Hi, I'd like you to start on a seven-axis collaborative robot arm with a two-finger gripper. Our dealers sell to university labs and small workshops, where the arm stands on a bench beside people. We plan on 800 a year. The dealers do their own repairs, so a dead joint has to be swapped with hand tools in a morning. Arm and gripper together should cost us no more than €6,000 to build, or the dealers have no margin left.

It should carry 3.5 kg at 700 mm reach, gripper included, with every joint good for 180°/s and repeatability of 0.1 mm. Base and tool must each turn a full turn both ways. One person has to lift it onto the bench, so 16 kg at most with the gripper. The gripper should open at least 75 mm and press with 30 N. If the power drops, the arm keeps its pose and the gripper keeps the part. Rooms get up to 35 °C. Contact with people has to stay within ISO/TS 15066, and I don't want loose cable that a sleeve can catch.

It has to fit what we already have. The control box gives 24 V DC, limited to 21 A (500 W), plus RS-485 and a separate 24 V brake supply; its stop button cuts both supplies. The dealers' stands have a top plate 140 mm across with five M5 threads on a 110 mm circle, 60° apart; the sixth place, at the back, is free for the cables. Customers bring their own tools too, so the tool end must be ISO 9409-1-50-4-M6.

The designer's answer:

**Design decisions**

1. **The shoulder sets the loads.** The payload alone asks 3.5 × 9.81 × 0.7 = 24 N m of the shoulder. With the arm's own weight I estimate 60 N m at 700 mm, and 66 N m with everything stretched out level. The worst cases further out are 39 N m at J3, 34 at J4, and 9 at J5 and J6. These estimates must be confirmed on the first arm.

2. **Three joint sizes for seven axes.** One size everywhere would be simplest to stock. But the large gear, motor and brake weigh 1,310 g, against 930 g for the medium set and 575 g for the small. Large ones at all seven joints would add 3 × 380 + 2 × 735 = 2,610 g and break the 16 kg limit. Medium ones at the shoulder give only 42 N m. So J1 and J2 are large, J3 to J5 medium, J6 and J7 small. Against a size for each axis, three still spread tooling and spares over more units, which serves the cost aim.

3. **Strain wave gears, 100:1.** A planetary gear with 3 arcminutes of play would move the tool 0.6 mm at 700 mm. A strain wave gear has almost no play and leaves room for a hollow centre. At 3,000 rpm the ratio gives 30 rpm, which is 180°/s.
   - Large: 300 W at 314 rad/s is 0.955 N m; × 100 × 0.7 efficiency = 67 N m. The gear's mean limit makes it 64 N m, with 107 at peak.
   - Medium: 190 W gives 42 N m, 70 at peak.
   - Small: the gear limits it to 10 N m, 36 at peak.
   - A crossed roller bearing in each gear carries the next link.

4. **Brakes on the motor shafts.** Spring-applied brakes of 1.3, 0.75 and 0.3 N m hold 130, 75 and 30 N m through the gears, above every static load. They have their own supply, so they close even while a falling arm feeds the motor rail.

5. **Cables through the middle.** An outside cable would catch sleeves. Each joint has a 10 mm bore tube that turns with the output and keeps the 5 mm harness off the fast shaft. Tube and shaft are 0.5 mm apart. The harness is gripped behind the tube and next on the following circuit board. A slack turn between the grips spreads a full turn over at least 230 mm of fine-stranded wire.

6. **Offset, one-sided links.** J4 lies 52.5 mm beside J3, J5 lies 77.5 mm beside J4, and J7 lies 76 mm beside J6, so the arm folds past itself. A fork round each joint would need a second bearing and would close the end where the joint goes in. Shoulder to flange is 298 + 351 + 123 = 772 mm at full stretch.

7. **Links cast hollow in A356.** Milling from solid can't reach round the closed bends. Carbon fibre would be lighter, but aluminium meets the mass limit and avoids laying up and bonding six links, so cost decides. At 800 a year, sand moulds and cores suit the hollows, and only mouths, seats and holes are machined. Walls are 3.6 mm. The most heavily loaded limb, in the upper arm, is about 88 × 33 mm; as a hollow ellipse its section modulus is 5,300 mm³. The brake's 130 N m puts at most about 25 N/mm² in it, even if it bends the thin way.

8. **Joints that come out whole.** Each joint is a cartridge that slides into its link and is held by M3 screws: sixteen, twelve or eight. In the large size they hold 16 × 2.2 kN × 0.15 × 40.5 mm = 214 N m by friction. The next link's collar slides over the output and is held by radial screws. Two half bands hide all of them.

9. **Foot and tool flange.** The foot is a separate turned ring, Ø126, so the casting stays a slim Ø92 column and no bolt head bears on paint. At the brake's 130 N m the worst bench bolt sees about 0.7 kN. The tool flange has the standard threads, pin hole and recess. Its Ø63 register is 6 mm long, up to the flange of the tool socket; a 2 mm one would keep off every tool with a deeper collar.

10. **A gripper that locks.** One worm drives two sectors of a 56-tooth wheel, and parallel links keep the pads square. A screw-driven slide would also lock, but needs guides as long as the stroke. The motor's 0.25 N m × 56 × 0.28 = 3.9 N m, half to each side; on 55 mm links that is at least 35 N at each pad. The lead angle is 4.1°, which locks while friction stays above about 0.07.

11. **Heat in closed links.** At 11 A a large joint's bridge loses 3 × 11² × 0.011 Ω = 4 W. In J1 to J5 a pad and an aluminium spreader lead this to the motor's rear plate. Sensors stop a joint at 80 °C on the board or 120 °C in the winding.

**Making it**

- Base and six links: sand cast A356, ends machined, painted.
- Motor housings, rear plates, output flanges, cable tubes, bands, foot and tool head: turned 6061-T6, then drilled or milled where needed. Motor shafts: turned 7075-T6.
- Gripper frame, links and fingers: milled 6061-T6, black anodised. Worm: turned 42CrMo4, running on phosphor bronze.
- Gripper covers and wrist cap: moulded ABS. Tube bushes: moulded acetal.
- Floor plate: laser cut from 5052 sheet.
- Bought: gears, motors, brakes, bearings, encoders, connectors, screws. Gears, motors and brakes are made to our outlines, so their suppliers must be tied in early.

**Assembly and service**

1. Build each cartridge from the motor outward. Shims set the front bearing's end play and the encoder's air gap. Last, its outgoing harness goes through the tube, is plugged in behind and clamped.
2. Fit foot, connector panel and floor plate to the column. Plug in J1 above the column's mouth, then lower it in.
3. Work outward: thread the harness through the link with the joint at mid travel, fit the link, plug in the next cartridge outside the link's mouth, slide it in.
4. Close each joint's band as soon as the link beyond it is screwed on. The tool head goes on last; then bond in the wrist cap.
5. Bolt on the gripper's flange, screw the finished works to it and close the covers.
6. To change a joint, open its band, take off the link beyond, undo the mounting screws, draw the cartridge out on its slack and unplug it. The plugs don't fit through its tube, so the harness's contacts must be taken out of one plug and refitted.

**Check against the brief**

- Reach 700 mm: met, 772 mm to the flange.
- Payload 3.5 kg: at 700 mm, 60 N m against 64 at J2; at their worst, 39 against 42 at J3 and 9 against 10 at J6; all to be tested. Missed for continuous holding at full stretch, where J2 needs 66 N m, 3% over; short holds are covered by the peak rating. The software therefore caps the load for lasting holds there at 3.2 kg: 0.3 × 9.81 × 0.772 takes off 2.3 N m. That leaves 63.7 against 64, so the first arm must confirm the cap.
- 180°/s: to be tested under load; the ratio gives it at 3,000 rpm.
- Repeatability 0.1 mm: to be tested. The encoders sit on the motor shafts, so they don't see the gears wind up.
- Full turn both ways: met, base and tool have ±360°. There are no hard stops, so software protects the harness, whose life is to be tested.
- Mass 16 kg: 14.5 kg as drawn. The hood, the hand release and the second sensing channels must fit in the 1.5 kg left, so the first arm is to be weighed with them.
- Gripper: opening met, 86 mm; force 35 N by calculation, to be tested. A 2.7 kg part held by friction alone needs a coefficient of 0.38, so oily parts are a risk. For heavy or oily parts the box holds a second pair of fingertips, which go on the same screws and have a 5 mm lip at the end that reaches under the part. With them the gripper opens 86 − 2 × 5 = 76 mm and grips nothing thinner than 10 mm. The lips carry a part while the fingers point down, but can't get under one that lies flat on the bench, so it must stand on a rest that leaves its edges free. With the gripper level, one finger must be turned underneath. Both are to be tested at full acceleration.
- Power loss: met for the arm at rest, since the brakes exceed the static loads; stopping from full speed is to be tested. The gripper's lock is to be tested under vibration.
- 500 W: to be tested. The joint motors add up to 1,310 W, so the software must keep them from all working at full output together.
- Control box: met. The base's power socket takes the 24 V, at 25 A against 21, and its signal socket RS-485 and the brakes' supply. When the stop button cuts both supplies, the brakes close.
- Stand: met, Ø126 on the 140 mm plate, with five M5 bolts 60° apart on the 110 mm circle and the sockets over the free place at the back.
- ISO tool flange: screws, pin and recess met; missed at the Ø63 register for a tool with a collar deeper than 6 mm over it, which won't seat. The standard's full length has still to be compared with this. If it is longer, the tool socket, whose flange begins at 6 mm, must move up, which may make the head longer.
- No loose cable: missed at the gripper, whose lead loops outside from the tool socket. A closed hood on the gripper must cover this plug and lead; it will add some bulk. A finger opens toward that side, so the hood's clearance to it is to be checked, and to the folded forearm as J7 turns. Otherwise only the power and signal leads at the base are outside.
- 35 °C room: to be tested. The windings' heat, which the bridge's 4 W leaves out, must first be worked out for a joint that holds its rated torque.
- ISO/TS 15066: missed at full speed and at full torque. One joint alone gives the flange 3.14 × 0.772 = 2.4 m/s, at which the load alone carries ½ × 3.5 × 2.4² = 10 J, several times what a chest may take; joints that turn together make it faster. Even a slow arm can crush: J1's peak of 107 N m clamps with 107 / 0.3 = 357 N at 0.3 m from its axis. Contact is sensed from motor current, with no torque sensors. While people are in reach, the software holds every point of arm, gripper and part to 0.25 m/s, at which the load carries ½ × 3.5 × 0.25² = 0.1 J and half the arm's 13.7 kg, which the standard adds, 0.2 J more; full speed needs a scanner or guard. The force limit is still to be worked out, and both limits are to be tested. They must also be safety-rated, for which each joint needs a second, independent sensing channel, as its one encoder can't check itself. After a stop, brakes and worm keep a clamped person clamped, so arm and gripper need a release that works by hand.
- Joint swap in a morning: to be tested. Each swap includes refitting the harness's contacts, and J1 means lifting off the arm.
- €6,000: not costed; prices at 800 a year must be asked for, first for the gears, motors and brakes made to our outlines. Three joint sizes, cast links and bought gears serve it.

The second sensing channel with the force limit, the hand release, the hood, the lipped fingertips and the register's full length must be settled before we release the arm. The model that follows doesn't have these yet.

design.py (build123d, millimetres) builds the pieces and their assembly, and ends with product, the parts list, where each made piece names the folder of its shop programs. Its other words: bodies: what moves as one, the first standing still; joins: how the copies of a body hold; joints: a tree, each at 0 in the pose drawn; loops: pins that close a linkage; couples: gears, screws, belts and cables; cables: drawn only; order: each copy with the way it comes from, and how far; show: about six seconds of the product at work; stands: false if it is held, hung or bolted down; mounted: what a wall, door or bench holds; yearly: how many are made in a year; spec: the ratings, loads, sizes and flows of such a product; drives: what moves each axis; tools: tool points with their payload; tolerances: datums, sizes and fits that matter, by piece. Part 1 of 4:

FILE: design.py
"""Seven-axis collaborative arm with a two-finger gripper."""

import math
from dataclasses import dataclass
from functools import cache

from build123d import *


# ---------------------------------------------------------------- axes
SHOULDER_HEIGHT = 267
UPPER_ARM, ELBOW_OFFSET = 293, 52.5
FOREARM, FOREARM_OFFSET = 342.5, 77.5
WRIST_OFFSET, FLANGE_DROP = 76, 97
POSE = (0, -5, 20, 36, 2, 41, 30)
RANGES = ((-360, 360), (-118, 120), (-360, 360), (-11, 225), (-360, 360), (-97, 180), (-360, 360))
JOINT_SPEED, RATIO = 180, 100

# Where the band of each joint meets the link that it moves
J1_AT, J2_AT, J3_AT, J4_AT, J5_AT, J6_AT, HEAD_LENGTH = 154, 66, 188, 66, 173.5, 6, 28

# ---------------------------------------------------------------- joint module
# Depths run back from the band's outer edge; z points to the output.
COLLAR, SHOULDER = 9, 3.5  # the moved link's collar, and the ledge that the output flange stops on
COLLAR_PITCH = {12: 22, 8: 35}  # degrees from screw to screw, by their number; the gap that is left spares the driver the link's limb
COLLAR_SCREW_AT, COLLAR_SINK, SINK_D, SINK_HEAD = 4.4, 6.8, 7.1, 6.72  # countersunk M3
COLLAR_PIN, COLLAR_PIN_DEPTH, COLLAR_PIN_ANGLE, COLLAR_SLOT_AT = (4, 10), 5.5, 180, 2  # keys the collar, by a slot that is open to its end
OUT_FLANGE, OUT_PILOT, OUT_RECESS, OUT_THREAD = 8, 1.5, 2.5, 7
OUT_PIN, OUT_PIN_DEPTH = (4, 8), 4.3
CUP_AT, RACE_END, SEAL_WIDTH = 14.5, 16.5, 2.5
NOSE, FLANGE, SEAT, RIM = 9, 19, 24, 10  # gear's front face, its flange, the link's seat and its tapped rim
GEAR_SCREW, GEAR_THREAD = 30, 6
FRONT_WALL, PILOT, END_TURNS, BOSS = 6.5, 2, 3.5, (30, 10)  # the boss holds the front bearing inside the stator's end turns
REAR_PLATE, REAR_HUB, HUB_D, PLATE_ANGLES, PLATE_THREAD, HOUSING_RIM = 5.5, 2, 29.5, (30, 150, 270), 7, 2
BEARING_BORE, BEARING_OD, BEARING_WIDTH, SPRING_ROOM = 17, 26, 5, 1  # 6803
BEARING_AT, RING_GROOVE, RETAINING_RING = 4, (26.8, 0.6), 0.5  # the front bearing lies between a shoulder and a shim, which a spiral ring holds
INNER_LAND, OUTER_LAND, ROTOR_STOP = 19.6, 23.5, 1.5  # shoulders that touch one ring only, and the one behind the rotor
BEARING_SHIM = (OUTER_LAND, 25.9, 0.4)  # chosen from 0.2 to 0.7 by gauge, so that it leaves the outer ring 0.02 of end play at most
SHAFT_BORE, SHAFT_FLAT, TUBE_OD, TUBE_ID, TUBE_HEAD = 13, 7.8, 12, 10, (15, 1)
INPUT_SEAL, LIP_SQUEEZE = (16, 3), 0.25  # between the wave generator and the cable tube
BRAKE_LENGTH, DISC_D, POST, POST_PCD, POST_ANGLES = 10, 34, 5, 44, (60, 180, 300)
BRAKE_ANGLES, BRAKE_SEAT, POST_STUD = (90, 210, 330), 7.3, 5
DISC_AT, DISC_GAP, BRAKE_HUB = (6, 7.2), 0.2, (22.4, 20, 7.5)  # the hub's diameter, its square and its end
LEAD_RADIUS, LEAD_ANGLE = 21.5, 240  # the motor's plug stands in the rear plate here, and the board's header goes onto it
MOTOR_PLUG, MOTOR_NOSE, MOTOR_PIN_PITCH, MOTOR_PIN_HOLE, MOTOR_HEADER, SOLDER_CUP = (12, 5.2), (10.4, 3.6, 5.5), 3.5, 1.9, 9, (2.2, 3)  # MR30
PLUG_SEAT, PLUG_PLAY, PLUG_GAP = 1.5, 0.15, 0.6  # the plug's back lies this deep in the rear plate; its shoulder stays clear of the header
TERMINAL, TERMINAL_WELL = 6, (2.6, 4.5)  # the stator's terminal block: its height, and the width and depth of each phase's well
BOARD_D, BOARD_HOLE, BOARD_FLAT, BOARD_THICK, BOARD_SCREW_HOLE = 55, 13, 6, 1.6, 2.7
BOARD_NOTCH, BRAKE_LEAD, SENSOR_LEAD = (26, 3), 45, 135  # radius and width; the angles of the brake's leads and of the winding's thermistor's
LEADS_AT, SENSOR_HOLE = 23, 2  # both leave the brake's back on this radius
BOARD_TURN = 30  # the board's own y points at the motor's plug
BOARD_POSTS = tuple(-a - BOARD_TURN for a in POST_ANGLES)
THERMAL_PAD, SPREADER_EDGE, SPREADER_FOOT, SPREADER_RADIUS = (30, 5, 2), 13.3, 22.6, 30.3  # along the board's y: the shelf's edge, and the foot's
SPREADER_HEIGHT, SPREADER_SHELF, SPREADER_SCREW, SPREADER_SEAT, SPREADER_PLAY = BRAKE_LENGTH + POST - THERMAL_PAD[2], 2.6, (9.5, 25.3), 11.5, 0.4
TUBE_BUSH, BUSH_FLOOR, BUSH_NECK, BUSH_PLAY = (15, 3.5), 0.8, 3, 0.2  # diameter and length in front of the board; its neck passes the board
CLAMP = (5, 13, 0.8, 3.6)  # bore, head, its thickness, length in the bush
GUIDE_BORE, CLIP, CLIP_REACH, CLIP_POST = 8, (5, 7, 5, 1), 6, 150  # the clip's bore, outside, width and foot; from its screw to its loop; the post that holds it
MOTOR_RING, RING_GAP, READ_HEAD, READ_HEAD_ANGLE = (19, 25), 2, (6, 8, 1.6), 250
# The encoder's shim is narrower than the brake hub's square, so that the disc slides over it onto the back plate.
RING_SHIM = (17.1, INNER_LAND, 0.8)  # chosen from 0.1 to 1.5 by a depth gauge from the posts, so that the air gap is 0.4 +-0.1 at both ends of the shaft's play
# Plugs on the drive board: radius, angle, offset along the rim, and which way the mouth looks
PLUGS = {"in": (19.5, -30, 0, 180), "out": (19.5, -150, 0, 180), "signal in": (14.6, 90, 4.6, 180), "signal out": (14.6, 90, -4.6, 180), "brake": (23, 62.5, 0, -90),
         "thermistor": (23.6, 117.5, 0, 90)}
BUS_PLUG, SIGNAL_HEADER, TWO_WAY_PLUG, THREE_WAY_PLUG = (20.5, 7.5, 2), (7, 4.4, 2.9), (4, 4.4, 2.9), (5, 4.4, 2.9)
BAND_WALL, BAND_PLAY, BAND_SLIT = 1.9, 0.2, 0.5
RIB, BAND_SCREW_INSET, BAND_SCREW_SEAT, BAND_POCKET, BAND_RELIEF = (9.4, 15.7), 4.5, 7.5, 5, 4
FIT, LIGHT_PRESS, TIGHT = 0.02, 0.01, 0.03  # play of pilots and bonded seats; interference of bearings, and of bushes
PIN_SLOT = 1  # beside a pilot, a pin fits a radial slot that is this much longer than wide


@dataclass(frozen=True)
class Size:
    """One of the three joint modules, named for its strain wave gear."""
    gear: int
    skin: float  # outside of links and band
    body: float  # gear and motor housing
    cup_length: float
    race: float  # inner ring of the crossed roller bearing
    out_pcd: float
    out_screws: int
    out_screw: int  # their thread
    mount_screws: int
    screws: int  # through the circular spline, and as many round the collar
    stator: float
    stack: float
    rotor: float
    rotor_bore: float
    brake: float
    rated: float
    peak: float

    nose = property(lambda s: s.body - 1)
    mount_pcd = property(lambda s: s.body + 6)
    flange = property(lambda s: s.body + 12)
    spigot = property(lambda s: s.skin - 2 * (BAND_WALL + BAND_PLAY))
    collar = property(lambda s: s.skin - 6)
    hub = property(lambda s: s.race - 5)
    cup = property(lambda s: round(s.gear * 2.54))
    gear_pcd = property(lambda s: s.stator - 5)
    pilot = property(lambda s: s.cup + 3)
    plate = property(lambda s: s.stator + 1.5)
    mouth = property(lambda s: CUP_AT + s.cup_length)
    gear_end = property(lambda s: s.mouth - 1.5)
    front_bearing_at = property(lambda s: s.gear_end + BEARING_AT)
    groove_at = property(lambda s: s.front_bearing_at - BEARING_SHIM[2] - RETAINING_RING)  # its front flank, which the ring bears on
    stator_at = property(lambda s: s.gear_end + FRONT_WALL + 0.5 + END_TURNS)
    plate_at = property(lambda s: s.stator_at + s.stack + END_TURNS + 0.5)
    brake_at = property(lambda s: s.plate_at + REAR_PLATE)
    board_at = property(lambda s: s.brake_at + BRAKE_LENGTH + POST)
    gear_screw_at = property(lambda s: s.gear_end + GEAR_THREAD - GEAR_SCREW)
    shaft_front = property(lambda s: s.mouth - (s.gear + 4) / 3)
    shaft_rear = property(lambda s: s.brake_at + BRAKE_LENGTH + 0.8)
    rear_bearing_at = property(lambda s: s.plate_at - REAR_HUB)
    cooled = property(lambda s: s.gear > 14)  # the small bridge loses 0.2 W and needs no heat spreader


# At a friction of 0.15 the output screws hold 205, 125 and 50 N m (9, 6.7 and 4.6 kN each), and the mount screws 214, 143 and 82 (2.2 kN each);
# brake or peak torque asks for 130, 75 and 36. A fitted pin backs each of the two joints.
LARGE = Size(20, 92, 75, 29, 52, 38, 8, 6, 16, 12, 68, 16, 42, 30, 64, 64, 107)
MEDIUM = Size(17, 84, 66, 26.5, 44, 31, 8, 5, 12, 12, 60, 14, 36, 26, 58, 42, 70)
SMALL = Size(14, 75, 56, 23.5, 35, 24, 6, 4, 8, 8, 50, 8, 30, 22, 50, 10, 36)
SIZES = (LARGE, LARGE, MEDIUM, MEDIUM, MEDIUM, SMALL, SMALL)
BANDS = (37, 37, 39, 18, 39, 16, 36)
BAND_HANDS = (-1, -1, 1, 1, 1, 1, -1)  # the side of the seam that the screw's head lies on
BAND_GAPS = (0.3, 0.3, 0.3, 0.3, 0.3, 1.3, 0.3)  # to the moved link; the wrist's face stays as cast

# Holes for metric screws: clearance, counterbore, pitch
CLEAR = {2.5: 2.9, 3: 3.4, 4: 4.5, 5: 5.5, 6: 6.6}
CBORE = {2.5: 5, 3: 6, 4: 7.5, 5: 9.5, 6: 11}
PITCH = {2.5: 0.45, 3: 0.5, 4: 0.7, 5: 0.8, 6: 1}
LEAD_IN, BORE_CHAMFER = 0.5, 0.4

# ---------------------------------------------------------------- links
WALL = 3.6  # cast wall
FOOT_D, FOOT_THICK, FOOT_EDGE, FOOT_PCD, FOOT_ANGLES, FOOT_SEAT, FOOT_BOLT = 126, 9, 0.6, 110, (-120, -60, 0, 60, 120), 4, 12
FOOT_BORE, FOOT_SPIGOT, COLUMN_BORE, COLUMN_RIM = 68, 3, LARGE.body, 13
COLUMN_PCD, COLUMN_ANGLES, COLUMN_THREAD, COLUMN_SINK, COLUMN_PIN_ANGLE = 83, range(-135, 136, 30), 12, 9.4, 30  # ten M4 hold 215 N m
FLOOR_D, FLOOR_THICK, FLOOR_RECESS, FLOOR_PCD = 95, 1.5, 3.5, 86
CELL_BOARD, CELL_BOARD_AT, CELL_BOARD_SCREWS, CELL_PLUGS_AT, STANDOFF = (12, 36), 19, 15, 14.5, (4.2, 5)
CELL, CELL_BAY, CELL_AT, CELL_HOLDER, HOLDER_SCREWS = (14.3, 50.3), (14.6, 54), 13, (17, 57, 16), 30  # the bay takes the largest AA of IEC 60086
PAD_FACE, PAD_WIDTH, PAD_HEIGHT, PAD_MIDDLE = 48, 56, 34, 28
PANEL_THICK, PANEL_SCREWS, WINDOW, WINDOW_DEPTH = 6, (48, 26), (44, 28), 16
MAIN_SOCKET, SIGNAL_SOCKET = (20, -8), (10, 14)  # hole, and its place beside the panel's middle
MAIN_PLUG, SIGNAL_PLUG = 60, 36
WRIST_TOP, WRIST_EDGE, WRIST_BLEND = 29, 8, 5
BADGE_D, BADGE_HOLE, BADGE_THICK, BADGE_SKIRT, BADGE_SEAT = 38, 28, 2, 3, 46.4
J6_CLEAR, J6_RELIEF = 38.4, 39  # the flat that lets J6's band slide past the barrel, and the radius that the band turns in

# Sections in side view: outer point, inner point, half width; then how full the outer and inner side are, the widest line, and how full an end is
LIMB, LIMB_END = (2.5, 3.5, 0.35), (2.5, 3.5, 0.35, 2.3)
SHOULDER_ROWS = (
    (-46, -113, 46, -113, 46), (-46, -103, 46, -103, 46), (-46, -86, 46, -84, 46), (-47, -66, 34, -67, 45),
    (-48, -36, 23, -56, 45), (-49, -2, 20, -50, 46, 2.3, 2, 0.5), (-49, 47, 21, -46, 46.5, 2.5, 2, 0.5),
    (-2, 47, 24, -46, 46.5), (20, 46, 27, -46, 46), (29, 46, 29, -46, 46))
UPPER_ARM_ROWS = (
    (66, -46, 66, 46, 46), (70, -46, 67, 46, 46), (80, -49, 68, 46, 47), (106, -50, 69, 47, 47, *LIMB_END),
    (106, -10, 69, 50, 47, *LIMB), (105, 50, 69, 54, 46, *LIMB), (103, 104, 69, 58, 44, *LIMB),
    (101, 145, 68, 61, 44, *LIMB_END), (70, 145, 56, 61, 43), (56, 141, 30, 61, 43), (48, 139, 4, 61, 43),
    (43, 140, -42, 61, 42), (42, 144, -43, 110, 42), (42, 147, -42, 139, 42), (42, 149, -42, 149, 42))
OFFSET_LEAN = 52
SEAT_GUSSET = 15  # at 45 degrees, inside: it ties J4's seat to the wall where that curves away toward J3
OFFSET_BEND_ROWS = ((42, -105, -42, -105, 42), (42, -101, -42, -101, 42), (43, -90, -43, -94, 43), (43, -54, -42, -80, 43), (29, -6, -42, -58, 43))
OFFSET_KNEE_ROWS = (
    (43, -14, -42.5, -48, 44), (43, 12, -42.5, -45, 44, 2.2, 2, 0.5), (43, 43.5, -43, -43.5, 43.5, 2.3, 2, 0.5),
    (0, 43.4, -44.5, -42.5, 43.2), (-30, 42.4, -46.5, -42, 42.3), (-48, 42, -48, -42, 42))
ELBOW_LEAN = 140
ELBOW_LIMB_ROWS = (
    (-66, -42, -66, 42, 42), (-69, -42, -67, 42, 42), (-76, -43, -68, 42, 43), (-101, -43, -69, 43, 43, *LIMB_END),
    (-101, -4, -69, 50, 43, *LIMB), (-101, 60, -69, 62, 43, *LIMB), (-100, 118, -69, 73, 43, *LIMB),
    (-99, 162, -68, 79, 43, *LIMB_END), (-62, 163, -58, 80, 42))
ELBOW_BARREL_ROWS = (
    (-32, -50, -51, -131, 42), (-4, -50, -45, -131, 42), (42, -50, -42, -132, 42), (43, -99, -42, -133, 42),
    (42, -126, -42, -134, 42), (42, -134.5, -42, -134.5, 42))
FOREARM_ROWS = (
    (-42, 169, 42, 169, 42), (-42, 161, 42, 161, 42), (-42, 150, 42, 146, 42), (-44, 140, 41, 126, 41),
    (-55, 126, 10, 122, 38), (-69, 107, -22, 115, 35), (-80, 80, -42, 94, 34), (-86, 46, -45, 60, 35, 2.3, 2.3, 0.5),
    (-88, -2, -44, 42, 37, 2.6, 2, 0.5), (-88, -38, -42, 38, 38, 2.8, 2, 0.5), (-54, -38, -33, 38, 38),
    (-21, -37.5, -19, 37.5, 37.5), (-10, -37.5, -10, 37.5, 37.5))
# The wrist's side limb, up its J6 axis: height, radius, length of the nose
WRIST_ROWS = ((-4, 20, 22), (-4, 37, 76), (0, 37.7, 84), (6, 37.5, 84), (14, 37.3, 83), (28, 36.8, 82), (43, 33, 66), (47, 24, 34), (47, 15, 16))
AROUND = 36

# Each joint's plane in the link that carries its module, and in the link that it moves
X, Y, Z = Vector(1, 0, 0), Vector(0, 1, 0), Vector(0, 0, 1)
ELBOW_LIMB = Vector(math.sin(math.radians(ELBOW_LEAN)), 0, math.cos(math.radians(ELBOW_LEAN)))
OFFSET_LIMB = Vector(math.sin(math.radians(OFFSET_LEAN)), 0, math.cos(math.radians(OFFSET_LEAN)))
SEATS = (
    Plane((0, 0, J1_AT), X, Z), Plane((0, J2_AT, 0), Z, Y), Plane((0, 0, J3_AT), -Y, Z), Plane((ELBOW_OFFSET, -J4_AT, 0), OFFSET_LIMB, -Y),
    Plane((FOREARM_OFFSET, 0, -J5_AT), Y, -Z), Plane((0, J6_AT, 0), -Z, Y), Plane((WRIST_OFFSET, 0, HEAD_LENGTH - FLANGE_DROP), X, -Z))
COLLARS = (
    Plane((0, 0, J1_AT - SHOULDER_HEIGHT), X, Z), Plane((0, J2_AT, 0), Z, Y), Plane((0, 0, J3_AT - UPPER_ARM), X, Z), Plane((0, -J4_AT, 0), ELBOW_LIMB, -Y),
    Plane((0, 0, FOREARM - J5_AT), X, -Z), Plane((0, J6_AT, 0), X, Y), Plane((0, 0, HEAD_LENGTH), Y, -Z))
LINKS = ("Base", "Shoulder", "Upper arm", "Offset link", "Elbow", "Forearm", "Wrist", "Tool head")
MOUNT_DEPTH, PIN_D, PIN_DEPTH = 8, 3, 5


# ---------------------------------------------------------------- helpers
def outline(points, plane=Plane.XZ):
    """A closed outline through points; a third number rounds that corner."""
    with BuildSketch() as sketch:
        with BuildLine():
            Polyline(*[p[:2] for p in points], close=True)
        make_face()
        for x, y, radius in (p for p in points if len(p) > 2):
            fillet(sketch.vertices().sort_by_distance((x, y))[0], radius)
    return plane * sketch.sketch


def section(points):
    """Half section of a round piece, from (diameter, z) pairs."""
    return outline([(p[0] / 2, *p[1:]) for p in points])


def sleeve(bore, d, z0, z1):
    return section([(bore, z0), (d, z0), (d, z1), (bore, z1)])


def polar(radius, angle, z=0):
    return Vector(radius * math.cos(math.radians(angle)), radius * math.sin(math.radians(angle)), z)


def spaced(count, start=0):
    return [start + 360 * k / count for k in range(count)]


def circle_of(pcd, angles, z, up=1):
    """Places on a bolt circle, their z along the axis."""
    return [Plane(polar(pcd / 2, a, z), z_dir=(0, 0, up)).location for a in angles]


def radial(radius, angles, z):
    """Places round a rim, their z pointing out."""
    return [Plane(polar(radius, a, z), x_dir=(0, 0, 1), z_dir=polar(1, a)).location for a in angles]


def core_d(d):
    return round(d - PITCH[d], 2)


@cache
def tapped(d, depth):
    """A blind tapped hole down from z = 0: thread, three pitches of tap drill, and its point."""
    core, end = core_d(d), depth + 3 * PITCH[d]
    with BuildPart() as hole:
        revolve(section([(0, 0.1), (d, 0.1), (d, -depth), (core, -depth), (core, -end), (0, -end - 0.3 * core)]), Axis.Z)
    return hole.part


@cache
def drilled(d, depth, head=0, above=0.1):
    """A hole down from z = 0; with head, a counterbore of that diameter stands above it."""
    with BuildPart() as hole:
        top = [(0, above), (head, above), (head, 0), (d, 0)] if head else [(0, above), (d, above)]
        revolve(section([*top, (d, -depth), (0, -depth)]), Axis.Z)
    return hole.part


@cache
def sunk(depth, sink=SINK_D, d=3):
    """The hole of a countersunk screw, down from z = 0."""
    with BuildPart() as hole:
        revolve(section([(0, 0.05), (sink + 0.1, 0.05), (CLEAR[d], (CLEAR[d] - sink) / 2), (CLEAR[d], -depth), (0, -depth)]), Axis.Z)
    return hole.part


def pin_slot_outline(d):
    """Long along x; it takes a dowel without play across."""
    with BuildSketch() as slot:
        SlotCenterToCenter(PIN_SLOT, d + FIT)
    return slot.sketch


@cache
def pin_slot(d, depth):
    with BuildPart() as slot:
        extrude(Pos(0, 0, 0.1) * pin_slot_outline(d), amount=-depth - 0.1)
    return slot.part


def pin_place(pcd, angle, z):
    """A place on a bolt circle, its x pointing out."""
    return Rot(0, 0, angle) * Pos(pcd / 2, 0, z)


@cache
def lead_in(d, size=BORE_CHAMFER):
    """The chamfer on the mouth of a bore that runs down from z = 0."""
    with BuildPart() as cone:
        revolve(section([(0, 0), (d + 2 * size, 0), (d - 0.2, -size - 0.1), (0, -size - 0.1)]), Axis.Z)
    return cone.part


def ring(row, side=Plane.YZ, twist=0):
    """The points of one section of a link, from its row in the side view."""
    out_u, out_v, in_u, in_v, half, out_n, in_n, widest, end_n = (*row, *(2, 2, 0.5, 2)[len(row) - 5:])
    mid_u, mid_v, points = in_u + (out_u - in_u) * widest, (out_v + in_v) / 2, []
    for angle in spaced(AROUND, twist):
        across, along = math.sin(math.radians(angle)), math.cos(math.radians(angle))
        u, v, n, m = (out_u, out_v, out_n, end_n) if along > 0 else (in_u, in_v, in_n, 2)
        full = lambda power: (1 - abs(across) ** power) ** (1 / power)
        points.append(side.from_local_coords((mid_u + (u - mid_u) * full(n), mid_v + (v - mid_v) * full(m), half * across)))
    return points


def leaning(angle, x=0):
    """The side view that holds y and a direction leaning from z toward x."""
    return Plane((x, 0, 0), x_dir=(0, 1, 0), z_dir=(math.cos(math.radians(angle)), 0, -math.sin(math.radians(angle))))


def faired(rings, steps=4):
    """Sections at even steps on the smooth surface that the rings span, from the first to the last."""
    rings = [[2 * a - b for a, b in zip(*rings[:2])], *rings, [2 * a - b for a, b in zip(rings[-1], rings[-2])]]
    out = []
    for i in range((len(rings) - 3) * steps + 1):
        k = min(i // steps, len(rings) - 4)
        t = i / steps - k
        w = ((1 - t) ** 3 / 6, (3 * t**3 - 6 * t**2 + 4) / 6, (-3 * t**3 + 3 * t**2 + 3 * t + 1) / 6, t**3 / 6)
        out.append([a * w[0] + b * w[1] + c * w[2] + d * w[3] for a, b, c, d in zip(*rings[k:k + 4])])
    return out


def inset(sections, wall, past=1):
    """The same sections one wall further in; the two ends run past the mouths."""
    middle = lambda s: sum(s, Vector()) / len(s)
    out, last = [], len(sections) - 1
    for i, points in enumerate(sections):
        if i in (0, last):
            way = (middle(points) - middle(sections[1 if i == 0 else -2]))
            normal = (points[0] - middle(points)).cross(points[1] - middle(points)).normalized()
            out.append([p + (middle(points) - p).normalized() * wall + normal * math.copysign(past, normal.dot(way)) for p in points])
            continue
        normals = [(points[(k + 1) % AROUND] - points[k - 1]).cross(sections[i + 1][k] - sections[i - 1][k]).normalized() for k in range(AROUND)]
        inward = math.copysign(wall, normals[0].dot(middle(points) - points[0]))
        out.append([p + n * inward for p, n in zip(points, normals)])
    return out


def lofted(sections):
    """The solid whose one smooth face runs through the sections, with flat ends."""
    closer = lambda s: [p for k in range(len(s)) for p in (s[k], ((s[k] + s[k + 1 - len(s)]) * 9 - s[k - 1] - s[k + 2 - len(s)]) / 16)]
    face = Face.make_surface_from_array_of_points([[*closer(closer(s)), s[0]] for s in sections], tol=0.03, min_deg=3)
    return Solid(Shell([face, *(Face(Wire([e])) for e in face.edges() if e.is_closed)]))


LINK_RINGS = {
    "Shoulder": lambda: [ring(r) for r in SHOULDER_ROWS],
    "Upper arm": lambda: [ring(r) for r in UPPER_ARM_ROWS],
    "Offset link": lambda: [ring(r, Plane((0, 0, 0), x_dir=(-1, 0, 0), z_dir=(0, 1, 0))) for r in OFFSET_BEND_ROWS]
    + [ring(r, leaning(OFFSET_LEAN, ELBOW_OFFSET), 270) for r in OFFSET_KNEE_ROWS],
    "Elbow": lambda: [ring(r, leaning(ELBOW_LEAN)) for r in ELBOW_LIMB_ROWS] + [ring(r, leaning(0, FOREARM_OFFSET), ELBOW_LEAN) for r in ELBOW_BARREL_ROWS],
    "Forearm": lambda: [ring(r) for r in FOREARM_ROWS],
}


@cache
def skin(link, wall=0):
    """A link's outer body or, with wall, the room inside it."""
    sections = faired(LINK_RINGS[link]())
    return lofted(inset(sections, wall) if wall else sections)


def wrist_ring(height, radius, nose):
    """An egg round the J6 axis, its nose toward J7."""
    egg = lambda c, s: (nose * c, radius * s * (1 - 0.55 * c * c / (0.25 + c * c) * (1 - radius / nose))) if c > 0 else (radius * c, radius * s)
    return [Vector(x, height, z) for x, z in (egg(*tuple(polar(1, a))[:2]) for a in spaced(AROUND, 180))]


@cache
def wrist_skin(wall=0):
    d, end = SMALL.skin - 2 * wall, HEAD_LENGTH + BANDS[6] - FLANGE_DROP - bool(wall)
    rows = [(J6_AT + wall, r - wall, n - wall) for h, r, n in WRIST_ROWS[3:4]] + [(h - wall * (h > 30), r - wall, n - wall) for h, r, n in WRIST_ROWS[4:]] if wall else WRIST_ROWS
    with BuildPart() as body:
        with Locations((WRIST_OFFSET, 0, 0)):
            add(revolve(section([(0, end), (d, end), (d, WRIST_TOP - wall - 1.5, WRIST_EDGE - wall), (0, WRIST_TOP - wall)]), Axis.Z, mode=Mode.PRIVATE))
        add(lofted(faired([wrist_ring(*r) for r in rows])))
        if not wall:
            on_barrel = lambda e: all(abs(math.hypot((e @ t).X - WRIST_OFFSET, (e @ t).Y) - d / 2) < 0.01 for t in (0.2, 0.5, 0.8))
            fillet(body.edges().filter_by(GeomType.BSPLINE).filter_by(on_barrel), WRIST_BLEND)
    return body.part


# ---------------------------------------------------------------- cast links
def collar_section(s, stock=0):
    """The ring that slides over a module's output flange; with stock, as it is cast."""
    ledge, wall = s.nose - 6, s.skin - 3
    if stock:
        return section([(ledge - 2 * stock, -COLLAR), (wall, -COLLAR), (wall, 2 * SHOULDER), (ledge - 2 * stock, SHOULDER - 0.5, 1.5)])
    bore = s.nose + FIT
    return section([(bore + 2 * LEAD_IN, -COLLAR), (s.collar, -COLLAR), (s.collar, 0.5), (wall, 0.5), (wall, 2 * SHOULDER),
                    (ledge, SHOULDER - 0.2), (ledge, 0), (bore, 0), (bore, LEAD_IN - COLLAR)])


def seat_section(s, band, stock=0):
    """The tapped rim that a module is screwed to; with stock, as it is cast."""
    wall, end, bore = s.skin - 3, -max(band, SEAT + RIM) - 6, s.body + FIT
    lip = [(wall, end), (wall - 6, end)]
    if stock:
        top = stock - min(band, SEAT)
        return section([(bore - 2 * stock, top), (wall, top), *lip, (bore, -SEAT - RIM), (bore - 2 * stock, stock - SEAT - RIM)])
    outside = [(s.spigot, -SEAT), (s.spigot, -band - 0.5), (wall, -band - 0.5)] if band > SEAT else [(wall, -SEAT)]
    return section([(bore + 2 * LEAD_IN, -SEAT), *outside, *lip, (bore, -SEAT - RIM), (bore, -SEAT - LEAD_IN)])


def collar_screws(s, d=None):
    angles = [COLLAR_PIN_ANGLE + (k - (s.screws - 1) / 2) * COLLAR_PITCH[s.screws] for k in range(s.screws)]
    return radial((d or s.collar) / 2, angles, -COLLAR_SCREW_AT)


def collar_pin(s):
    return radial(s.nose / 2, [COLLAR_PIN_ANGLE], -COLLAR_SCREW_AT)[0]


def collar_slot(s):
    d = COLLAR_PIN[0]
    with BuildPart() as slot:
        with Locations(collar_pin(s) * Pos(COLLAR_SCREW_AT - COLLAR_SLOT_AT, 0, -1)):
            Box(COLLAR, d + FIT, (s.skin - s.nose) / 2 + 1, align=(Align.MAX, Align.CENTER, Align.MIN))
    return slot.part


def mount_screws(s, z=-SEAT):
    return circle_of(s.mount_pcd, spaced(s.mount_screws), z)


def mount_pin(s, z=-SEAT):
    return pin_place(s.mount_pcd, 180 / s.mount_screws, z)


def ring_on(plane, profile):
    with BuildPart() as turned:
        revolve(profile, Axis.Z)
    return plane.location * turned.part


def collar_holes(joint):
    s, place = SIZES[joint], COLLARS[joint].location
    return [*(place * at * sunk(8, COLLAR_SINK) for at in collar_screws(s)), place * collar_slot(s)]


def seat_holes(joint):
    s, place, band = SIZES[joint], SEATS[joint].location, BANDS[joint]
    skirt = [ring_on(SEATS[joint], sleeve(s.body + 2, s.flange + 0.6, -SEAT, 1 - band))] * (band < SEAT)
    return [*skirt, *(place * at * tapped(3, MOUNT_DEPTH) for at in mount_screws(s)), place * mount_pin(s) * drilled(PIN_D, PIN_DEPTH)]


def link_room(name):
    """The hollow of a link, as its core leaves it."""
    if name != "Offset link":
        return skin(name, WALL)
    d, top = MEDIUM.flange, -BANDS[3]
    with BuildPart() as room:
        add(skin(name, WALL))
        add(ring_on(SEATS[3], section([(d, top), (d + 2 * SEAT_GUSSET, top), (d, top - SEAT_GUSSET)])), mode=Mode.SUBTRACT)
    return room.part


def make_link(name):
    """A hollow link between two joints: collar at one mouth, module seat at the other."""
    joint = LINKS.index(name)
    with BuildPart() as link:
        add(skin(name))
        add(link_room(name), mode=Mode.SUBTRACT)
        add(ring_on(COLLARS[joint - 1], collar_section(SIZES[joint - 1])))
        add(ring_on(SEATS[joint], seat_section(SIZES[joint], BANDS[joint])))
        add(collar_holes(joint - 1) + seat_holes(joint), mode=Mode.SUBTRACT)
    return link.part


def make_shoulder():
    return make_link("Shoulder")


def make_upper_arm():
    return make_link("Upper arm")


def make_offset_link():
    return make_link("Offset link")


def make_elbow():
    return make_link("Elbow")


def make_forearm():
    return make_link("Forearm")


def badge_place():
    return Plane((0, BADGE_SEAT, 0), X, Y)


def band_room():
    with BuildPart() as room:
        with Locations((J6_CLEAR, J6_AT, 0)):
            Box(90, 20, 90, align=(Align.MAX, Align.MAX, Align.CENTER))
        add(ring_on(COLLARS[5], sleeve(0, 2 * J6_RELIEF, -20, 0)))
    return room.part


def make_wrist():
    """J6's domed limb, blended into the barrel that holds J7; the cap closes the core's third print."""
    with BuildPart() as wrist:
        add(wrist_skin())
        add(wrist_skin(WALL), mode=Mode.SUBTRACT)
        add([band_room(), ring_on(COLLARS[5], sleeve(0, SMALL.body, -1, 5))], mode=Mode.SUBTRACT)
        add(ring_on(COLLARS[5], collar_section(SMALL)))
        add(ring_on(SEATS[6], seat_section(SMALL, BANDS[6])))
        add([*collar_holes(5), *seat_holes(6), badge_place() * drilled(BADGE_HOLE, 6, BADGE_D + 0.4, 3)], mode=Mode.SUBTRACT)
    return wrist.part


def badge_section():
    """Crown and a drafted skirt, which is bonded into the wrist."""
    skirt = BADGE_HOLE - 0.15
    return [(0, BADGE_THICK), (BADGE_D - 0.15, BADGE_THICK, 1.2), (BADGE_D, 0), (skirt, 0), (skirt - 0.1, -BADGE_SKIRT), (skirt - 2.7, -BADGE_SKIRT), (skirt - 3, 0), (0, 0)]


def make_wrist_cap():
    with BuildPart() as cap:
        revolve(section(badge_section()), Axis.Z)
    return cap.part


PANEL = Plane((-PAD_FACE, 0, PAD_MIDDLE), -Y, -X)


def base_section():
    return sleeve(0, LARGE.skin, FOOT_THICK, J1_AT - BANDS[0])


def base_room_section(stock=0):
    """With stock, as it is cast."""
    inside, top, rim, bore = LARGE.skin - 2 * WALL, J1_AT - BANDS[0] + 1, FOOT_THICK + COLUMN_RIM, COLUMN_BORE + FIT - 2 * stock
    return section([(0, FOOT_THICK - 1), (bore, FOOT_THICK - 1), (bore, rim - stock), (inside, rim + 8, 4), (inside, top), (0, top)])


def base_pad(stock=0):
    """The flat for the connector panel, drafted toward its face; it runs down to the foot."""
    with BuildPart() as pad:
        with BuildSketch(PANEL.offset(stock)), Locations((0, -PAD_HEIGHT / 4)):
            RectangleRounded(PAD_WIDTH - stock / 7, 1.5 * PAD_HEIGHT - stock / 7, 4)
        extrude(amount=-(14 + stock), taper=-4)
        split(bisect_by=Plane((-PAD_FACE, 0, FOOT_THICK - stock), z_dir=(stock / 50, 0, 1)))
    return pad.part


def foot_bolts(z=FOOT_SEAT):
    return circle_of(FOOT_PCD, FOOT_ANGLES, z)


def column_screws(z):
    return circle_of(COLUMN_PCD, COLUMN_ANGLES, z, -1)


def column_pin(z=FOOT_THICK):
    return pin_place(COLUMN_PCD, COLUMN_PIN_ANGLE, z) * Rot(180, 0, 0)


def floor_screws(z=FLOOR_RECESS):
    return circle_of(FLOOR_PCD, spaced(4), z, -1)


def panel_screws(z=0):
    return [PANEL.location * Pos(x * PANEL_SCREWS[0] / 2, y * PANEL_SCREWS[1] / 2, z) for x in (-1, 1) for y in (-1, 1)]


def make_base():
    with BuildPart() as base:
        revolve(base_section(), Axis.Z)
        add(base_pad())
        revolve(base_room_section(), Axis.Z, mode=Mode.SUBTRACT)
        add(ring_on(SEATS[0], seat_section(LARGE, BANDS[0])))
        with BuildSketch(PANEL):
            RectangleRounded(*WINDOW, 6)
        extrude(amount=-WINDOW_DEPTH, mode=Mode.SUBTRACT)
        add([*seat_holes(0), *(at * tapped(4, COLUMN_THREAD) for at in column_screws(FOOT_THICK)), column_pin() * drilled(PIN_D, PIN_DEPTH),
             Pos(0, 0, FOOT_THICK) * Rot(180, 0, 0) * lead_in(COLUMN_BORE + FIT, LEAD_IN), *(at * tapped(3, 6) for at in panel_screws())], mode=Mode.SUBTRACT)
    return base.part


def foot_profile():
    """The top from the spigot outward and down the rim; the underside's recess."""
    spigot, top, c = COLUMN_BORE - FIT, FOOT_THICK + FOOT_SPIGOT, LEAD_IN
    outside = [(spigot - 2 * c, top), (spigot, top - c), (spigot, FOOT_THICK), (FOOT_D - 2 * FOOT_EDGE, FOOT_THICK), (FOOT_D, FOOT_THICK - FOOT_EDGE), (FOOT_D, 0)]
    return outside, [(FLOOR_D + 1, 0), (FLOOR_D + 1, FLOOR_RECESS), (FOOT_BORE, FLOOR_RECESS), (FOOT_BORE, top)]


def make_foot():
    """The bare flange that the painted column stands on."""
    web = FOOT_THICK - FLOOR_RECESS
    with BuildPart() as foot:
        outside, inside = foot_profile()
        revolve(section(outside + inside), Axis.Z)
        add([*(at * drilled(CLEAR[5], FOOT_SEAT, CBORE[5], 6) for at in foot_bolts()), *(at * sunk(web + 0.1, COLUMN_SINK, 4) for at in column_screws(FLOOR_RECESS)),
             column_pin(FLOOR_RECESS) * pin_slot(PIN_D, web + 0.1), *(at * drilled(3, web + 0.1) for at in floor_screws())], mode=Mode.SUBTRACT)
    return foot.part


def cell_board_screws(z=0):
    return [Pos(CELL_BOARD_AT, side * CELL_BOARD_SCREWS / 2, z) for side in (1, -1)]


def make_floor_plate():
    with BuildPart() as plate:
        with BuildSketch():
            Circle(FLOOR_D / 2)
            with PolarLocations(FLOOR_PCD / 2, 4):
                Circle(CLEAR[3] / 2, mode=Mode.SUBTRACT)
            with GridLocations(0, HOLDER_SCREWS, 1, 2):
                Circle(CLEAR[3] / 2, mode=Mode.SUBTRACT)
            with Locations(*cell_board_screws()):
                Circle(STANDOFF[0] / 2, mode=Mode.SUBTRACT)
        extrude(amount=FLOOR_THICK)
    return plate.part


def cell_board_outline():
    with BuildSketch() as board:
        RectangleRounded(*CELL_BOARD, 2)
    return board.sketch


def make_cell_board():
    """Its diode and resistor lie in the cell's plus lead, before that leaves the floor plate."""
    with BuildPart() as board:
        extrude(cell_board_outline(), amount=BOARD_THICK)
        with Locations((0, 0, BOARD_THICK)), GridLocations(0, CELL_BOARD_SCREWS, 1, 2):
            Hole(BOARD_SCREW_HOLE / 2)
    return board.part


def cell_place(size):
    """A cell of that size, as it lies on the bay's floor and against the plus contact."""
    return Plane((0, CELL_BAY[1] / 2 - size[1], CELL_AT - (CELL_BAY[0] - size[0]) / 2), X, Y).location


def make_cell():
    with BuildPart() as cell:
        revolve(section([(0, 0), (CELL[0], 0), (CELL[0], CELL[1] - 1.2), (5.1, CELL[1] - 1.2), (5.1, CELL[1]), (0, CELL[1])]), Axis.Z)
    return cell.part


def make_cell_holder():
    with BuildPart() as holder:
        Box(*CELL_HOLDER, align=(Align.CENTER, Align.CENTER, Align.MIN))
        add(cell_place(CELL_BAY) * make_ring(0, *CELL_BAY), mode=Mode.SUBTRACT)
        add(cell_place(CELL) * Rot(180, 0, 0) * make_ring(0, 5, CELL_BAY[1] - CELL[1] + 0.5))
        with GridLocations(0, HOLDER_SCREWS, 1, 2):
            Hole(3 / 2, 5.2)
    return holder.part


def make_connector_panel():
    with BuildPart() as panel:
        with BuildSketch():
            RectangleRounded(PAD_WIDTH, PAD_HEIGHT, 4)
        extrude(amount=PANEL_THICK)
        chamfer(panel.edges().group_by(Axis.Z)[-1], 0.8)
        for d, beside in (MAIN_SOCKET, SIGNAL_SOCKET):
            with Locations((beside, 0, PANEL_THICK)):
                Hole(d / 2)
        with Locations((0, 0, PANEL_THICK)), GridLocations(*PANEL_SCREWS, 2, 2):
            CounterBoreHole(CLEAR[3] / 2, CBORE[3] / 2, 3)
    return panel.part


# ---------------------------------------------------------------- joint module: made pieces
def out_screws(s, z):
    return circle_of(s.out_pcd, spaced(s.out_screws), z)


def out_pin(s, z):
    return pin_place(s.out_pcd, 180 / s.out_screws, z)


def gear_screws(s, z):
    return circle_of(s.gear_pcd, spaced(s.screws), z)


def plate_screws(s, d):
    return radial(d / 2, PLATE_ANGLES, -s.plate_at - REAR_PLATE / 2)


def posts(z):
    return circle_of(POST_PCD, POST_ANGLES, z, -1)


def brake_screws(z):
    return circle_of(POST_PCD, BRAKE_ANGLES, z, -1)


def board_frame(z):
    """The drive board's axes at that height of the module."""
    return Pos(0, 0, z) * Rot(180, 0, BOARD_TURN)


def spreader_screws(z):
    return [board_frame(z) * Pos(side * SPREADER_SCREW[0], SPREADER_SCREW[1]) for side in (1, -1)]


def sensor_way(z):
    return board_frame(z) * Pos(polar(LEADS_AT, SENSOR_LEAD))


def rear_plate_taps(s):
    return brake_screws(-s.brake_at) + spreader_screws(-s.brake_at) * s.cooled


def output_flange_profile(s):
    d, recess, c = s.nose - FIT, s.out_pcd + CBORE[s.out_screw] + 1.5, LEAD_IN
    return [(TUBE_OD, -OUT_RECESS), (recess, -OUT_RECESS), (recess, 0), (d - 2 * c, 0), (d, -c), (d, -OUT_FLANGE), (s.hub + FIT + 2 * c, -OUT_FLANGE),
            (s.hub + FIT, c - OUT_FLANGE), (s.hub + FIT, OUT_PILOT - OUT_FLANGE), (TUBE_OD, OUT_PILOT - OUT_FLANGE)]


def make_output_flange(s):
    with BuildPart() as flange:
        revolve(section(output_flange_profile(s)), Axis.Z)
        with Locations(*out_screws(s, -OUT_RECESS)):
            Hole(CLEAR[s.out_screw] / 2)
        add(out_pin(s, -OUT_RECESS) * pin_slot(OUT_PIN[0], OUT_FLANGE), mode=Mode.SUBTRACT)
        with Locations(*collar_screws(s, s.nose)):
            add(tapped(3, 7), mode=Mode.SUBTRACT)
        add(collar_pin(s) * drilled(COLLAR_PIN[0], COLLAR_PIN_DEPTH), mode=Mode.SUBTRACT)
    return flange.part


def cable_tube_profile(s):
    d, top, end = TUBE_OD - 2 * FIT, TUBE_HEAD[1] - OUT_RECESS, BUSH_FLOOR + BUSH_PLAY - s.board_at
    return [(TUBE_ID, top), (TUBE_HEAD[0], top), (TUBE_HEAD[0], -OUT_RECESS), (d, -OUT_RECESS), (d, end + 1), (d - 0.8, end), (TUBE_ID, end)]


def make_cable_tube(s):
    """Turns with the output and keeps the harness off the motor shaft. It is hard anodised, for the input seal and the bush that run on it."""
    with BuildPart() as tube:
        revolve(section(cable_tube_profile(s)), Axis.Z)
    return tube.part


def motor_housing_profile(s):
    """Outside from the front to the rear; the stator's bores from the rear; the gear's and the bearing's from the front."""
    d, front, end, c = s.body - 0.2, -s.gear_end, -s.brake_at - HOUSING_RIM, LEAD_IN
    recess, seat, pilot, bore = front - PILOT - 0.3, -s.front_bearing_at - BEARING_WIDTH, s.pilot + FIT, BEARING_OD + FIT / 2
    outside = [(d, front), (d, end + c), (d - 2 * c, end)]
    rear = [(s.plate + 0.6, end), (s.plate, end + 0.3), (s.plate, -s.plate_at), (s.stator + 2 * FIT + 0.2, -s.plate_at), (s.stator + 2 * FIT, 0.6 - s.plate_at),
            (s.stator + 2 * FIT, -s.stator_at), (s.stator - 1.4, -s.stator_at), (s.stator - 1.4, front - BOSS[1]), (OUTER_LAND, front - BOSS[1])]
    ahead = [(pilot + 2 * c, front), (pilot, front - c), (pilot, recess), (bore + 0.6, recess), (bore, recess - 0.3), (bore, seat), (OUTER_LAND, seat)]
    return outside, rear, ahead


def make_motor_housing(s):
    """Liquid gasket seals its face to the gear."""
    with BuildPart() as housing:
        outside, rear, ahead = motor_housing_profile(s)
        revolve(section(outside + rear + ahead[::-1]), Axis.Z)
        revolve(sleeve(BOSS[0], s.stator - 1.4, -s.gear_end - BOSS[1], -s.gear_end - FRONT_WALL), Axis.Z, mode=Mode.SUBTRACT)
        revolve(sleeve(OUTER_LAND, RING_GROOVE[0], -s.groove_at - RING_GROOVE[1], -s.groove_at), Axis.Z, mode=Mode.SUBTRACT)
        with Locations(*gear_screws(s, -s.gear_end)):
            add(drilled(3, FRONT_WALL + 0.1), mode=Mode.SUBTRACT)
        with Locations(*plate_screws(s, s.body - 0.2)):
            add(sunk(4), mode=Mode.SUBTRACT)
    return housing.part


def rear_plate_profile(s):
    """Outside from the front to the rear, then the bearing's bore back to the front."""
    d, hub, front, rear = s.plate - FIT, -s.rear_bearing_at, -s.plate_at, -s.brake_at
    floor = hub - BEARING_WIDTH - SPRING_ROOM
    outside = [(HUB_D, hub), (HUB_D, front), (d - 0.4, front), (d, front - 0.2), (d, rear)]
    inside = [(21.5, rear), (21.5, floor), (BEARING_OD + FIT, floor), (BEARING_OD + FIT, hub - 0.4), (BEARING_OD + FIT + 0.8, hub)]
    return outside, inside


def motor_plug_place(z):
    """Its x runs along the rim, its z toward the drive board."""
    return Plane(polar(LEAD_RADIUS, LEAD_ANGLE, z), polar(1, LEAD_ANGLE + 90), -Z)


def motor_plug_slot(s):
    with BuildSketch(motor_plug_place(-s.plate_at)) as slot:
        SlotOverall(*(size + PLUG_PLAY for size in MOTOR_PLUG))
    return slot.sketch


def make_rear_plate(s):
    with BuildPart() as plate:
        outside, inside = rear_plate_profile(s)
        revolve(section(outside + inside), Axis.Z)
        with Locations(*rear_plate_taps(s)):
            Hole(2.5 / 2)
        with Locations(sensor_way(-s.brake_at)):
            Hole(SENSOR_HOLE / 2)
        extrude(motor_plug_slot(s), amount=REAR_PLATE, dir=-Z, mode=Mode.SUBTRACT)
        with Locations(*plate_screws(s, s.plate)):
            add(tapped(3, PLATE_THREAD), mode=Mode.SUBTRACT)
    return plate.part


def spreader_outline():
    with BuildSketch() as sketch:
        Circle(SPREADER_RADIUS)
        with Locations((0, SPREADER_EDGE)):
            Rectangle(THERMAL_PAD[0], SPREADER_RADIUS, align=(Align.CENTER, Align.MIN), mode=Mode.INTERSECT)
    return sketch.sketch


def spreader_slot():
    with BuildSketch() as slot, Locations((0, LEAD_RADIUS)):
        SlotOverall(*(size + 2 * SPREADER_PLAY for size in MOTOR_PLUG))
    return slot.sketch


def make_heat_spreader():
    """Its shelf lies under all six transistors of the bridge, clear of the brake; its foot stands on the rear plate, with paste. z = 0 under the pad."""
    with BuildPart() as spreader:
        extrude(spreader_outline(), amount=SPREADER_HEIGHT)
        with Locations((0, SPREADER_FOOT, SPREADER_SHELF)):
            Box(2 * SPREADER_RADIUS, SPREADER_FOOT, SPREADER_HEIGHT, align=(Align.CENTER, Align.MAX, Align.MIN), mode=Mode.SUBTRACT)
        extrude(spreader_slot(), amount=SPREADER_HEIGHT, mode=Mode.SUBTRACT)
        with Locations(Pos(0, SPREADER_SCREW[1]) * Rot(180, 0, 0)), GridLocations(2 * SPREADER_SCREW[0], 0, 2, 1):
            CounterBoreHole(CLEAR[2.5] / 2, CBORE[2.5] / 2, SPREADER_HEIGHT - SPREADER_SEAT)
    return spreader.part


def motor_shaft_profile(s):
    """The outside: from the front to the rotor's stop, and from the rear to it."""
    d, front, rear, seat, stop = BEARING_BORE + LIGHT_PRESS / 2, -s.shaft_front, -s.shaft_rear, s.rotor_bore - 2 * FIT, s.rotor_bore + 3
    land, top, back = -s.front_bearing_at - BEARING_WIDTH, -s.stator_at, -s.stator_at - s.stack
    ahead = [(d - 0.8, front), (d, front - 0.4), (d, land), (INNER_LAND, land), (INNER_LAND, top), (seat - 0.8, top), (seat, top - 0.4), (seat, back), (stop, back)]
    behind = [(d - 0.8, rear), (d, rear + 0.4), (d, -s.rear_bearing_at), (INNER_LAND, -s.rear_bearing_at), (INNER_LAND, back - ROTOR_STOP), (stop, back - ROTOR_STOP)]
    return ahead, behind


def shaft_flats(s):
    """Where the flats for the wave generator and the brake's hub begin and end."""
    return (-s.shaft_front, -s.mouth - 0.5), (-s.brake_at, -s.shaft_rear)


def make_motor_shaft(s):
    with BuildPart() as shaft:
        ahead, behind = motor_shaft_profile(s)
        revolve(section([(SHAFT_BORE, -s.shaft_front), *ahead, *behind[::-1], (SHAFT_BORE, -s.shaft_rear)]), Axis.Z)
        for top, bottom in shaft_flats(s):
            with Locations((SHAFT_FLAT, 0, bottom)):
                Box(2, BEARING_BORE, top - bottom, align=(Align.MIN, Align.CENTER, Align.MIN), mode=Mode.SUBTRACT)
    return shaft.part


def band_profile(joint):
    s, width = SIZES[joint], BANDS[joint]
    d, inside, front, rear = s.skin, s.skin - 2 * BAND_WALL, -BAND_GAPS[joint], 0.2 - width
    outside = [(d - 0.6, front), (d, front - 0.3), (d, rear + 0.3), (d - 0.6, rear)]
    behind = [(inside, rear), (inside, -RIB[1]), (s.nose, -RIB[1])] if width > RIB[1] + 1 else [(s.nose, rear)]
    return outside, [*behind, (s.nose, -RIB[0]), (inside, -RIB[0]), (inside, front)]


def band_screw(joint, x=BAND_SCREW_SEAT, side=1):
    return Plane((x, side * BAND_HANDS[joint] * (SIZES[joint].skin / 2 - BAND_SCREW_INSET), -sum(RIB) / 2), Z, X * side).location


def band_relief(joint):
    """Where the counterbore breaks through the skin, a drill rounds its oval's thin end"""
    radius, hand = SIZES[joint].skin / 2, BAND_HANDS[joint]
    breaks_at = math.sqrt(radius**2 - (radius - BAND_SCREW_INSET + BAND_POCKET / 2) ** 2)
    return Plane((breaks_at + 0.3, hand * radius, -sum(RIB) / 2), X, Y * hand).location


def make_band_half(joint):
    """Two of them clamp on the gear's nose, and hide the joint's screws."""
    with BuildPart() as band:
        outside, inside = band_profile(joint)
        revolve(section(outside + inside), Axis.Z)
        split(bisect_by=Plane.YZ.offset(BAND_SLIT / 2))
        with Locations(band_screw(joint)):
            add(drilled(CLEAR[2.5], BAND_SCREW_SEAT, BAND_POCKET, 25), mode=Mode.SUBTRACT)
        add(band_relief(joint) * drilled(BAND_RELIEF, BAND_SCREW_INSET - 1), mode=Mode.SUBTRACT)
        with Locations(band_screw(joint, BAND_SLIT / 2, -1)):
            add(tapped(2.5, 6), mode=Mode.SUBTRACT)
    return band.part

def keyed_hole(play=0):
    """The drive board's middle hole; its flat keeps the tube bush from turning."""
    with BuildSketch() as hole:
        Circle(BOARD_HOLE / 2 - play)
        split(bisect_by=Plane.XZ.offset(BOARD_FLAT - play), keep=Keep.BOTTOM)
        fillet(hole.vertices().group_by(Axis.Y)[0], 1)
    return hole.sketch


def drive_board_outline():
    radius, width = BOARD_NOTCH
    with BuildSketch() as board:
        Circle(BOARD_D / 2)
        add(keyed_hole(), mode=Mode.SUBTRACT)
        for angle in (BRAKE_LEAD, SENSOR_LEAD):
            with Locations(polar(radius + 5, angle)):
                SlotCenterToCenter(10, width, rotation=angle, mode=Mode.SUBTRACT)
    return board.sketch


def make_drive_board():
    with BuildPart() as board:
        extrude(drive_board_outline(), amount=BOARD_THICK)
        with Locations(*circle_of(POST_PCD, BOARD_POSTS, BOARD_THICK)):
            Hole(BOARD_SCREW_HOLE / 2)
        with Locations(header_place()), GridLocations(MOTOR_PIN_PITCH, 0, 3, 1):
            Hole(MOTOR_PIN_HOLE / 2)
    return board.part


def tube_bush_cup():
    (d, length), bore = TUBE_BUSH, TUBE_OD + BUSH_PLAY
    return [(TUBE_ID, 0), (d, 0), (d - 0.15, -length), (bore + 0.9, -length), (bore + 0.1, 0.4 - length), (bore, -BUSH_FLOOR), (TUBE_ID, -BUSH_FLOOR)]


def make_tube_bush():
    """Stands in the drive board: the cable tube's rear end runs in it, and it holds the fixed clamp of the harness."""
    with BuildPart() as bush:
        extrude(keyed_hole(BUSH_PLAY / 4), amount=BUSH_NECK, dir=Z)
        revolve(section([(0, 0), (TUBE_ID, 0), (TUBE_ID + 0.06, BUSH_NECK), (0, BUSH_NECK)]), Axis.Z, mode=Mode.SUBTRACT)
        revolve(section(tube_bush_cup()), Axis.Z)
    return bush.part


def header_place():
    """The motor's header and the encoder's read head hang under the drive board."""
    return Pos(0, LEAD_RADIUS) * Rot(180, 0, 0)


def read_head_place():
    return Rot(0, 0, READ_HEAD_ANGLE) * Pos(sum(MOTOR_RING) / 4, 0) * Rot(180, 0, 0)


def clip_place():
    """The harness clip under one of the drive board's screws, its x toward the board's middle."""
    return pin_place(POST_PCD, CLIP_POST, BOARD_THICK) * Rot(0, 0, 180)


def plug_place(name):
    """A plug on the drive board, its x out of the mouth."""
    radius, angle, offset, turn = PLUGS[name]
    return Rot(0, 0, angle) * Pos(radius, offset, BOARD_THICK) * Rot(0, 0, turn)


# ---------------------------------------------------------------- joint module: bought pieces
ROLLERS_AT, ROLLER, CUP_WALL = 14.2, 1.6, 0.5


def spline_at(s):
    return s.shaft_front - 1


def cup_boss(s):
    return round(0.63 * s.cup)


def make_bearing_outer_ring(s):
    """Outer ring of the gear's crossed roller bearing, with the flange that the link takes."""
    bore = s.race + 0.4
    with BuildPart() as outer:
        revolve(section([(bore, -NOSE), (s.nose, -NOSE), (s.nose, -FLANGE), (s.flange, -FLANGE), (s.flange, -SEAT), (s.body, -SEAT), (s.body, -spline_at(s)),
                         (s.pilot, -spline_at(s)), (s.pilot, -RACE_END), (bore, -RACE_END), (bore, -ROLLERS_AT - ROLLER), (bore + 2 * ROLLER, -ROLLERS_AT), (bore, ROLLER - ROLLERS_AT)]), Axis.Z)
        add([*(at * drilled(CLEAR[3], GEAR_SCREW, CBORE[3] - 0.3, s.gear_screw_at) for at in gear_screws(s, -s.gear_screw_at)), *(at * drilled(CLEAR[3], 5.1) for at in mount_screws(s, -FLANGE)),
             mount_pin(s, -FLANGE) * pin_slot(PIN_D, 5.1)], mode=Mode.SUBTRACT)
    return outer.part


def make_bearing_inner_ring(s):
    face, d, step = OUT_PILOT - OUT_FLANGE, s.race + 0.3, -NOSE - SEAL_WIDTH - 0.5
    with BuildPart() as inner:
        revolve(section([(15.8, face), (s.hub, face), (s.hub, step), (d, step), (d, ROLLER - ROLLERS_AT), (d + 2 * ROLLER, -ROLLERS_AT), (d, -ROLLERS_AT - ROLLER), (d, -RACE_END),
                         (cup_boss(s), -RACE_END), (cup_boss(s), -CUP_AT), (TUBE_OD + 0.2, -CUP_AT), (TUBE_OD + 0.2, face - 1.2), (15.8, face - 1.2)]), Axis.Z)
        add([*(at * drilled(s.out_screw, OUT_THREAD) for at in out_screws(s, face)), out_pin(s, face) * drilled(OUT_PIN[0], OUT_PIN_DEPTH)], mode=Mode.SUBTRACT)
    return inner.part


def make_circular_spline(s):
    """A spigot on each face centres it, in the outer ring and in the motor housing."""
    bore, d, front, rear = s.cup + 2 * CUP_WALL + 0.2, s.pilot - FIT, -spline_at(s), -s.gear_end
    with BuildPart() as spline:
        revolve(section([(bore, front + PILOT), (d, front + PILOT), (d, front), (s.body, front), (s.body, rear), (d, rear), (d, rear - PILOT), (bore, rear - PILOT)]), Axis.Z)
        with Locations(*gear_screws(s, rear)):
            Hole(CLEAR[3] / 2)
    return spline.part


def make_flexspline(s):
    boss, floor, d = cup_boss(s), -RACE_END - 0.5, s.cup + 2 * CUP_WALL
    with BuildPart() as cup:
        revolve(section([(TUBE_OD + 0.6, -CUP_AT), (boss, -CUP_AT), (boss, floor), (d, floor, 1), (d, -s.mouth), (s.cup, -s.mouth),
                         (s.cup, floor - CUP_WALL, 0.5), (boss, floor - CUP_WALL), (boss, floor - 1.5), (TUBE_OD + 0.6, floor - 1.5)]), Axis.Z)
    return cup.part


def flat_bore(top, bottom):
    """The fill that makes a bore fit the shaft's flat."""
    with BuildPart() as fill:
        with Locations((SHAFT_FLAT + FIT, 0, bottom)):
            Box(1.2, 8, top - bottom, align=(Align.MIN, Align.CENTER, Align.MIN))
    return fill.part


def input_seal_at(s):
    return s.shaft_front - 1 - INPUT_SEAL[1]


def make_wave_generator(s):
    """Cam and thin ball bearing."""
    top, end, bore, d, nose = -s.shaft_front, -s.mouth, BEARING_BORE + 0.04, s.cup - 0.1, -input_seal_at(s)
    with BuildPart() as cam:
        revolve(section([(bore, top + 0.3), (SHAFT_BORE, top + 0.3), (SHAFT_BORE, nose - INPUT_SEAL[1]), (INPUT_SEAL[0], nose - INPUT_SEAL[1]), (INPUT_SEAL[0], nose), (INNER_LAND, nose),
                         (INNER_LAND, top), (d - 7, top), (d - 7, top - 1), (d - 2, top - 1), (d - 2, top), (d, top), (d, end), (d - 2, end), (d - 2, end + 1), (d - 7, end + 1),
                         (d - 7, end), (INNER_LAND, end), (INNER_LAND, -s.front_bearing_at), (bore, -s.front_bearing_at)]), Axis.Z)
        add(flat_bore(top, end))
    return cam.part


def make_input_seal():
    """z = 0 on the side of the grease; the lip runs on the cable tube."""
    (d, width), bore = INPUT_SEAL, TUBE_OD - 2 * FIT - 2 * LIP_SQUEEZE
    with BuildPart() as seal:
        revolve(section([(d, 0), (d, -width), (bore + 1.2, -width), (bore, -1), (bore, -0.2), (bore + 1.4, -0.2), (bore + 2.6, 0.8 - width), (d - 1.2, 0.8 - width), (d - 1.2, 0)]), Axis.Z)
    return seal.part


def make_lip_seal(s):
    top, bottom, d = -NOSE - 0.2, -NOSE - 0.2 - SEAL_WIDTH, s.race + 0.4
    with BuildPart() as seal:
        revolve(section([(d, top), (d, bottom), (d - 1.6, bottom), (d - 1.6, top - 1), (s.hub + 2.6, top - 1), (s.hub + 1.6, bottom), (s.hub, bottom), (s.hub, bottom + 0.8), (s.hub + 1.6, top)]), Axis.Z)
    return seal.part
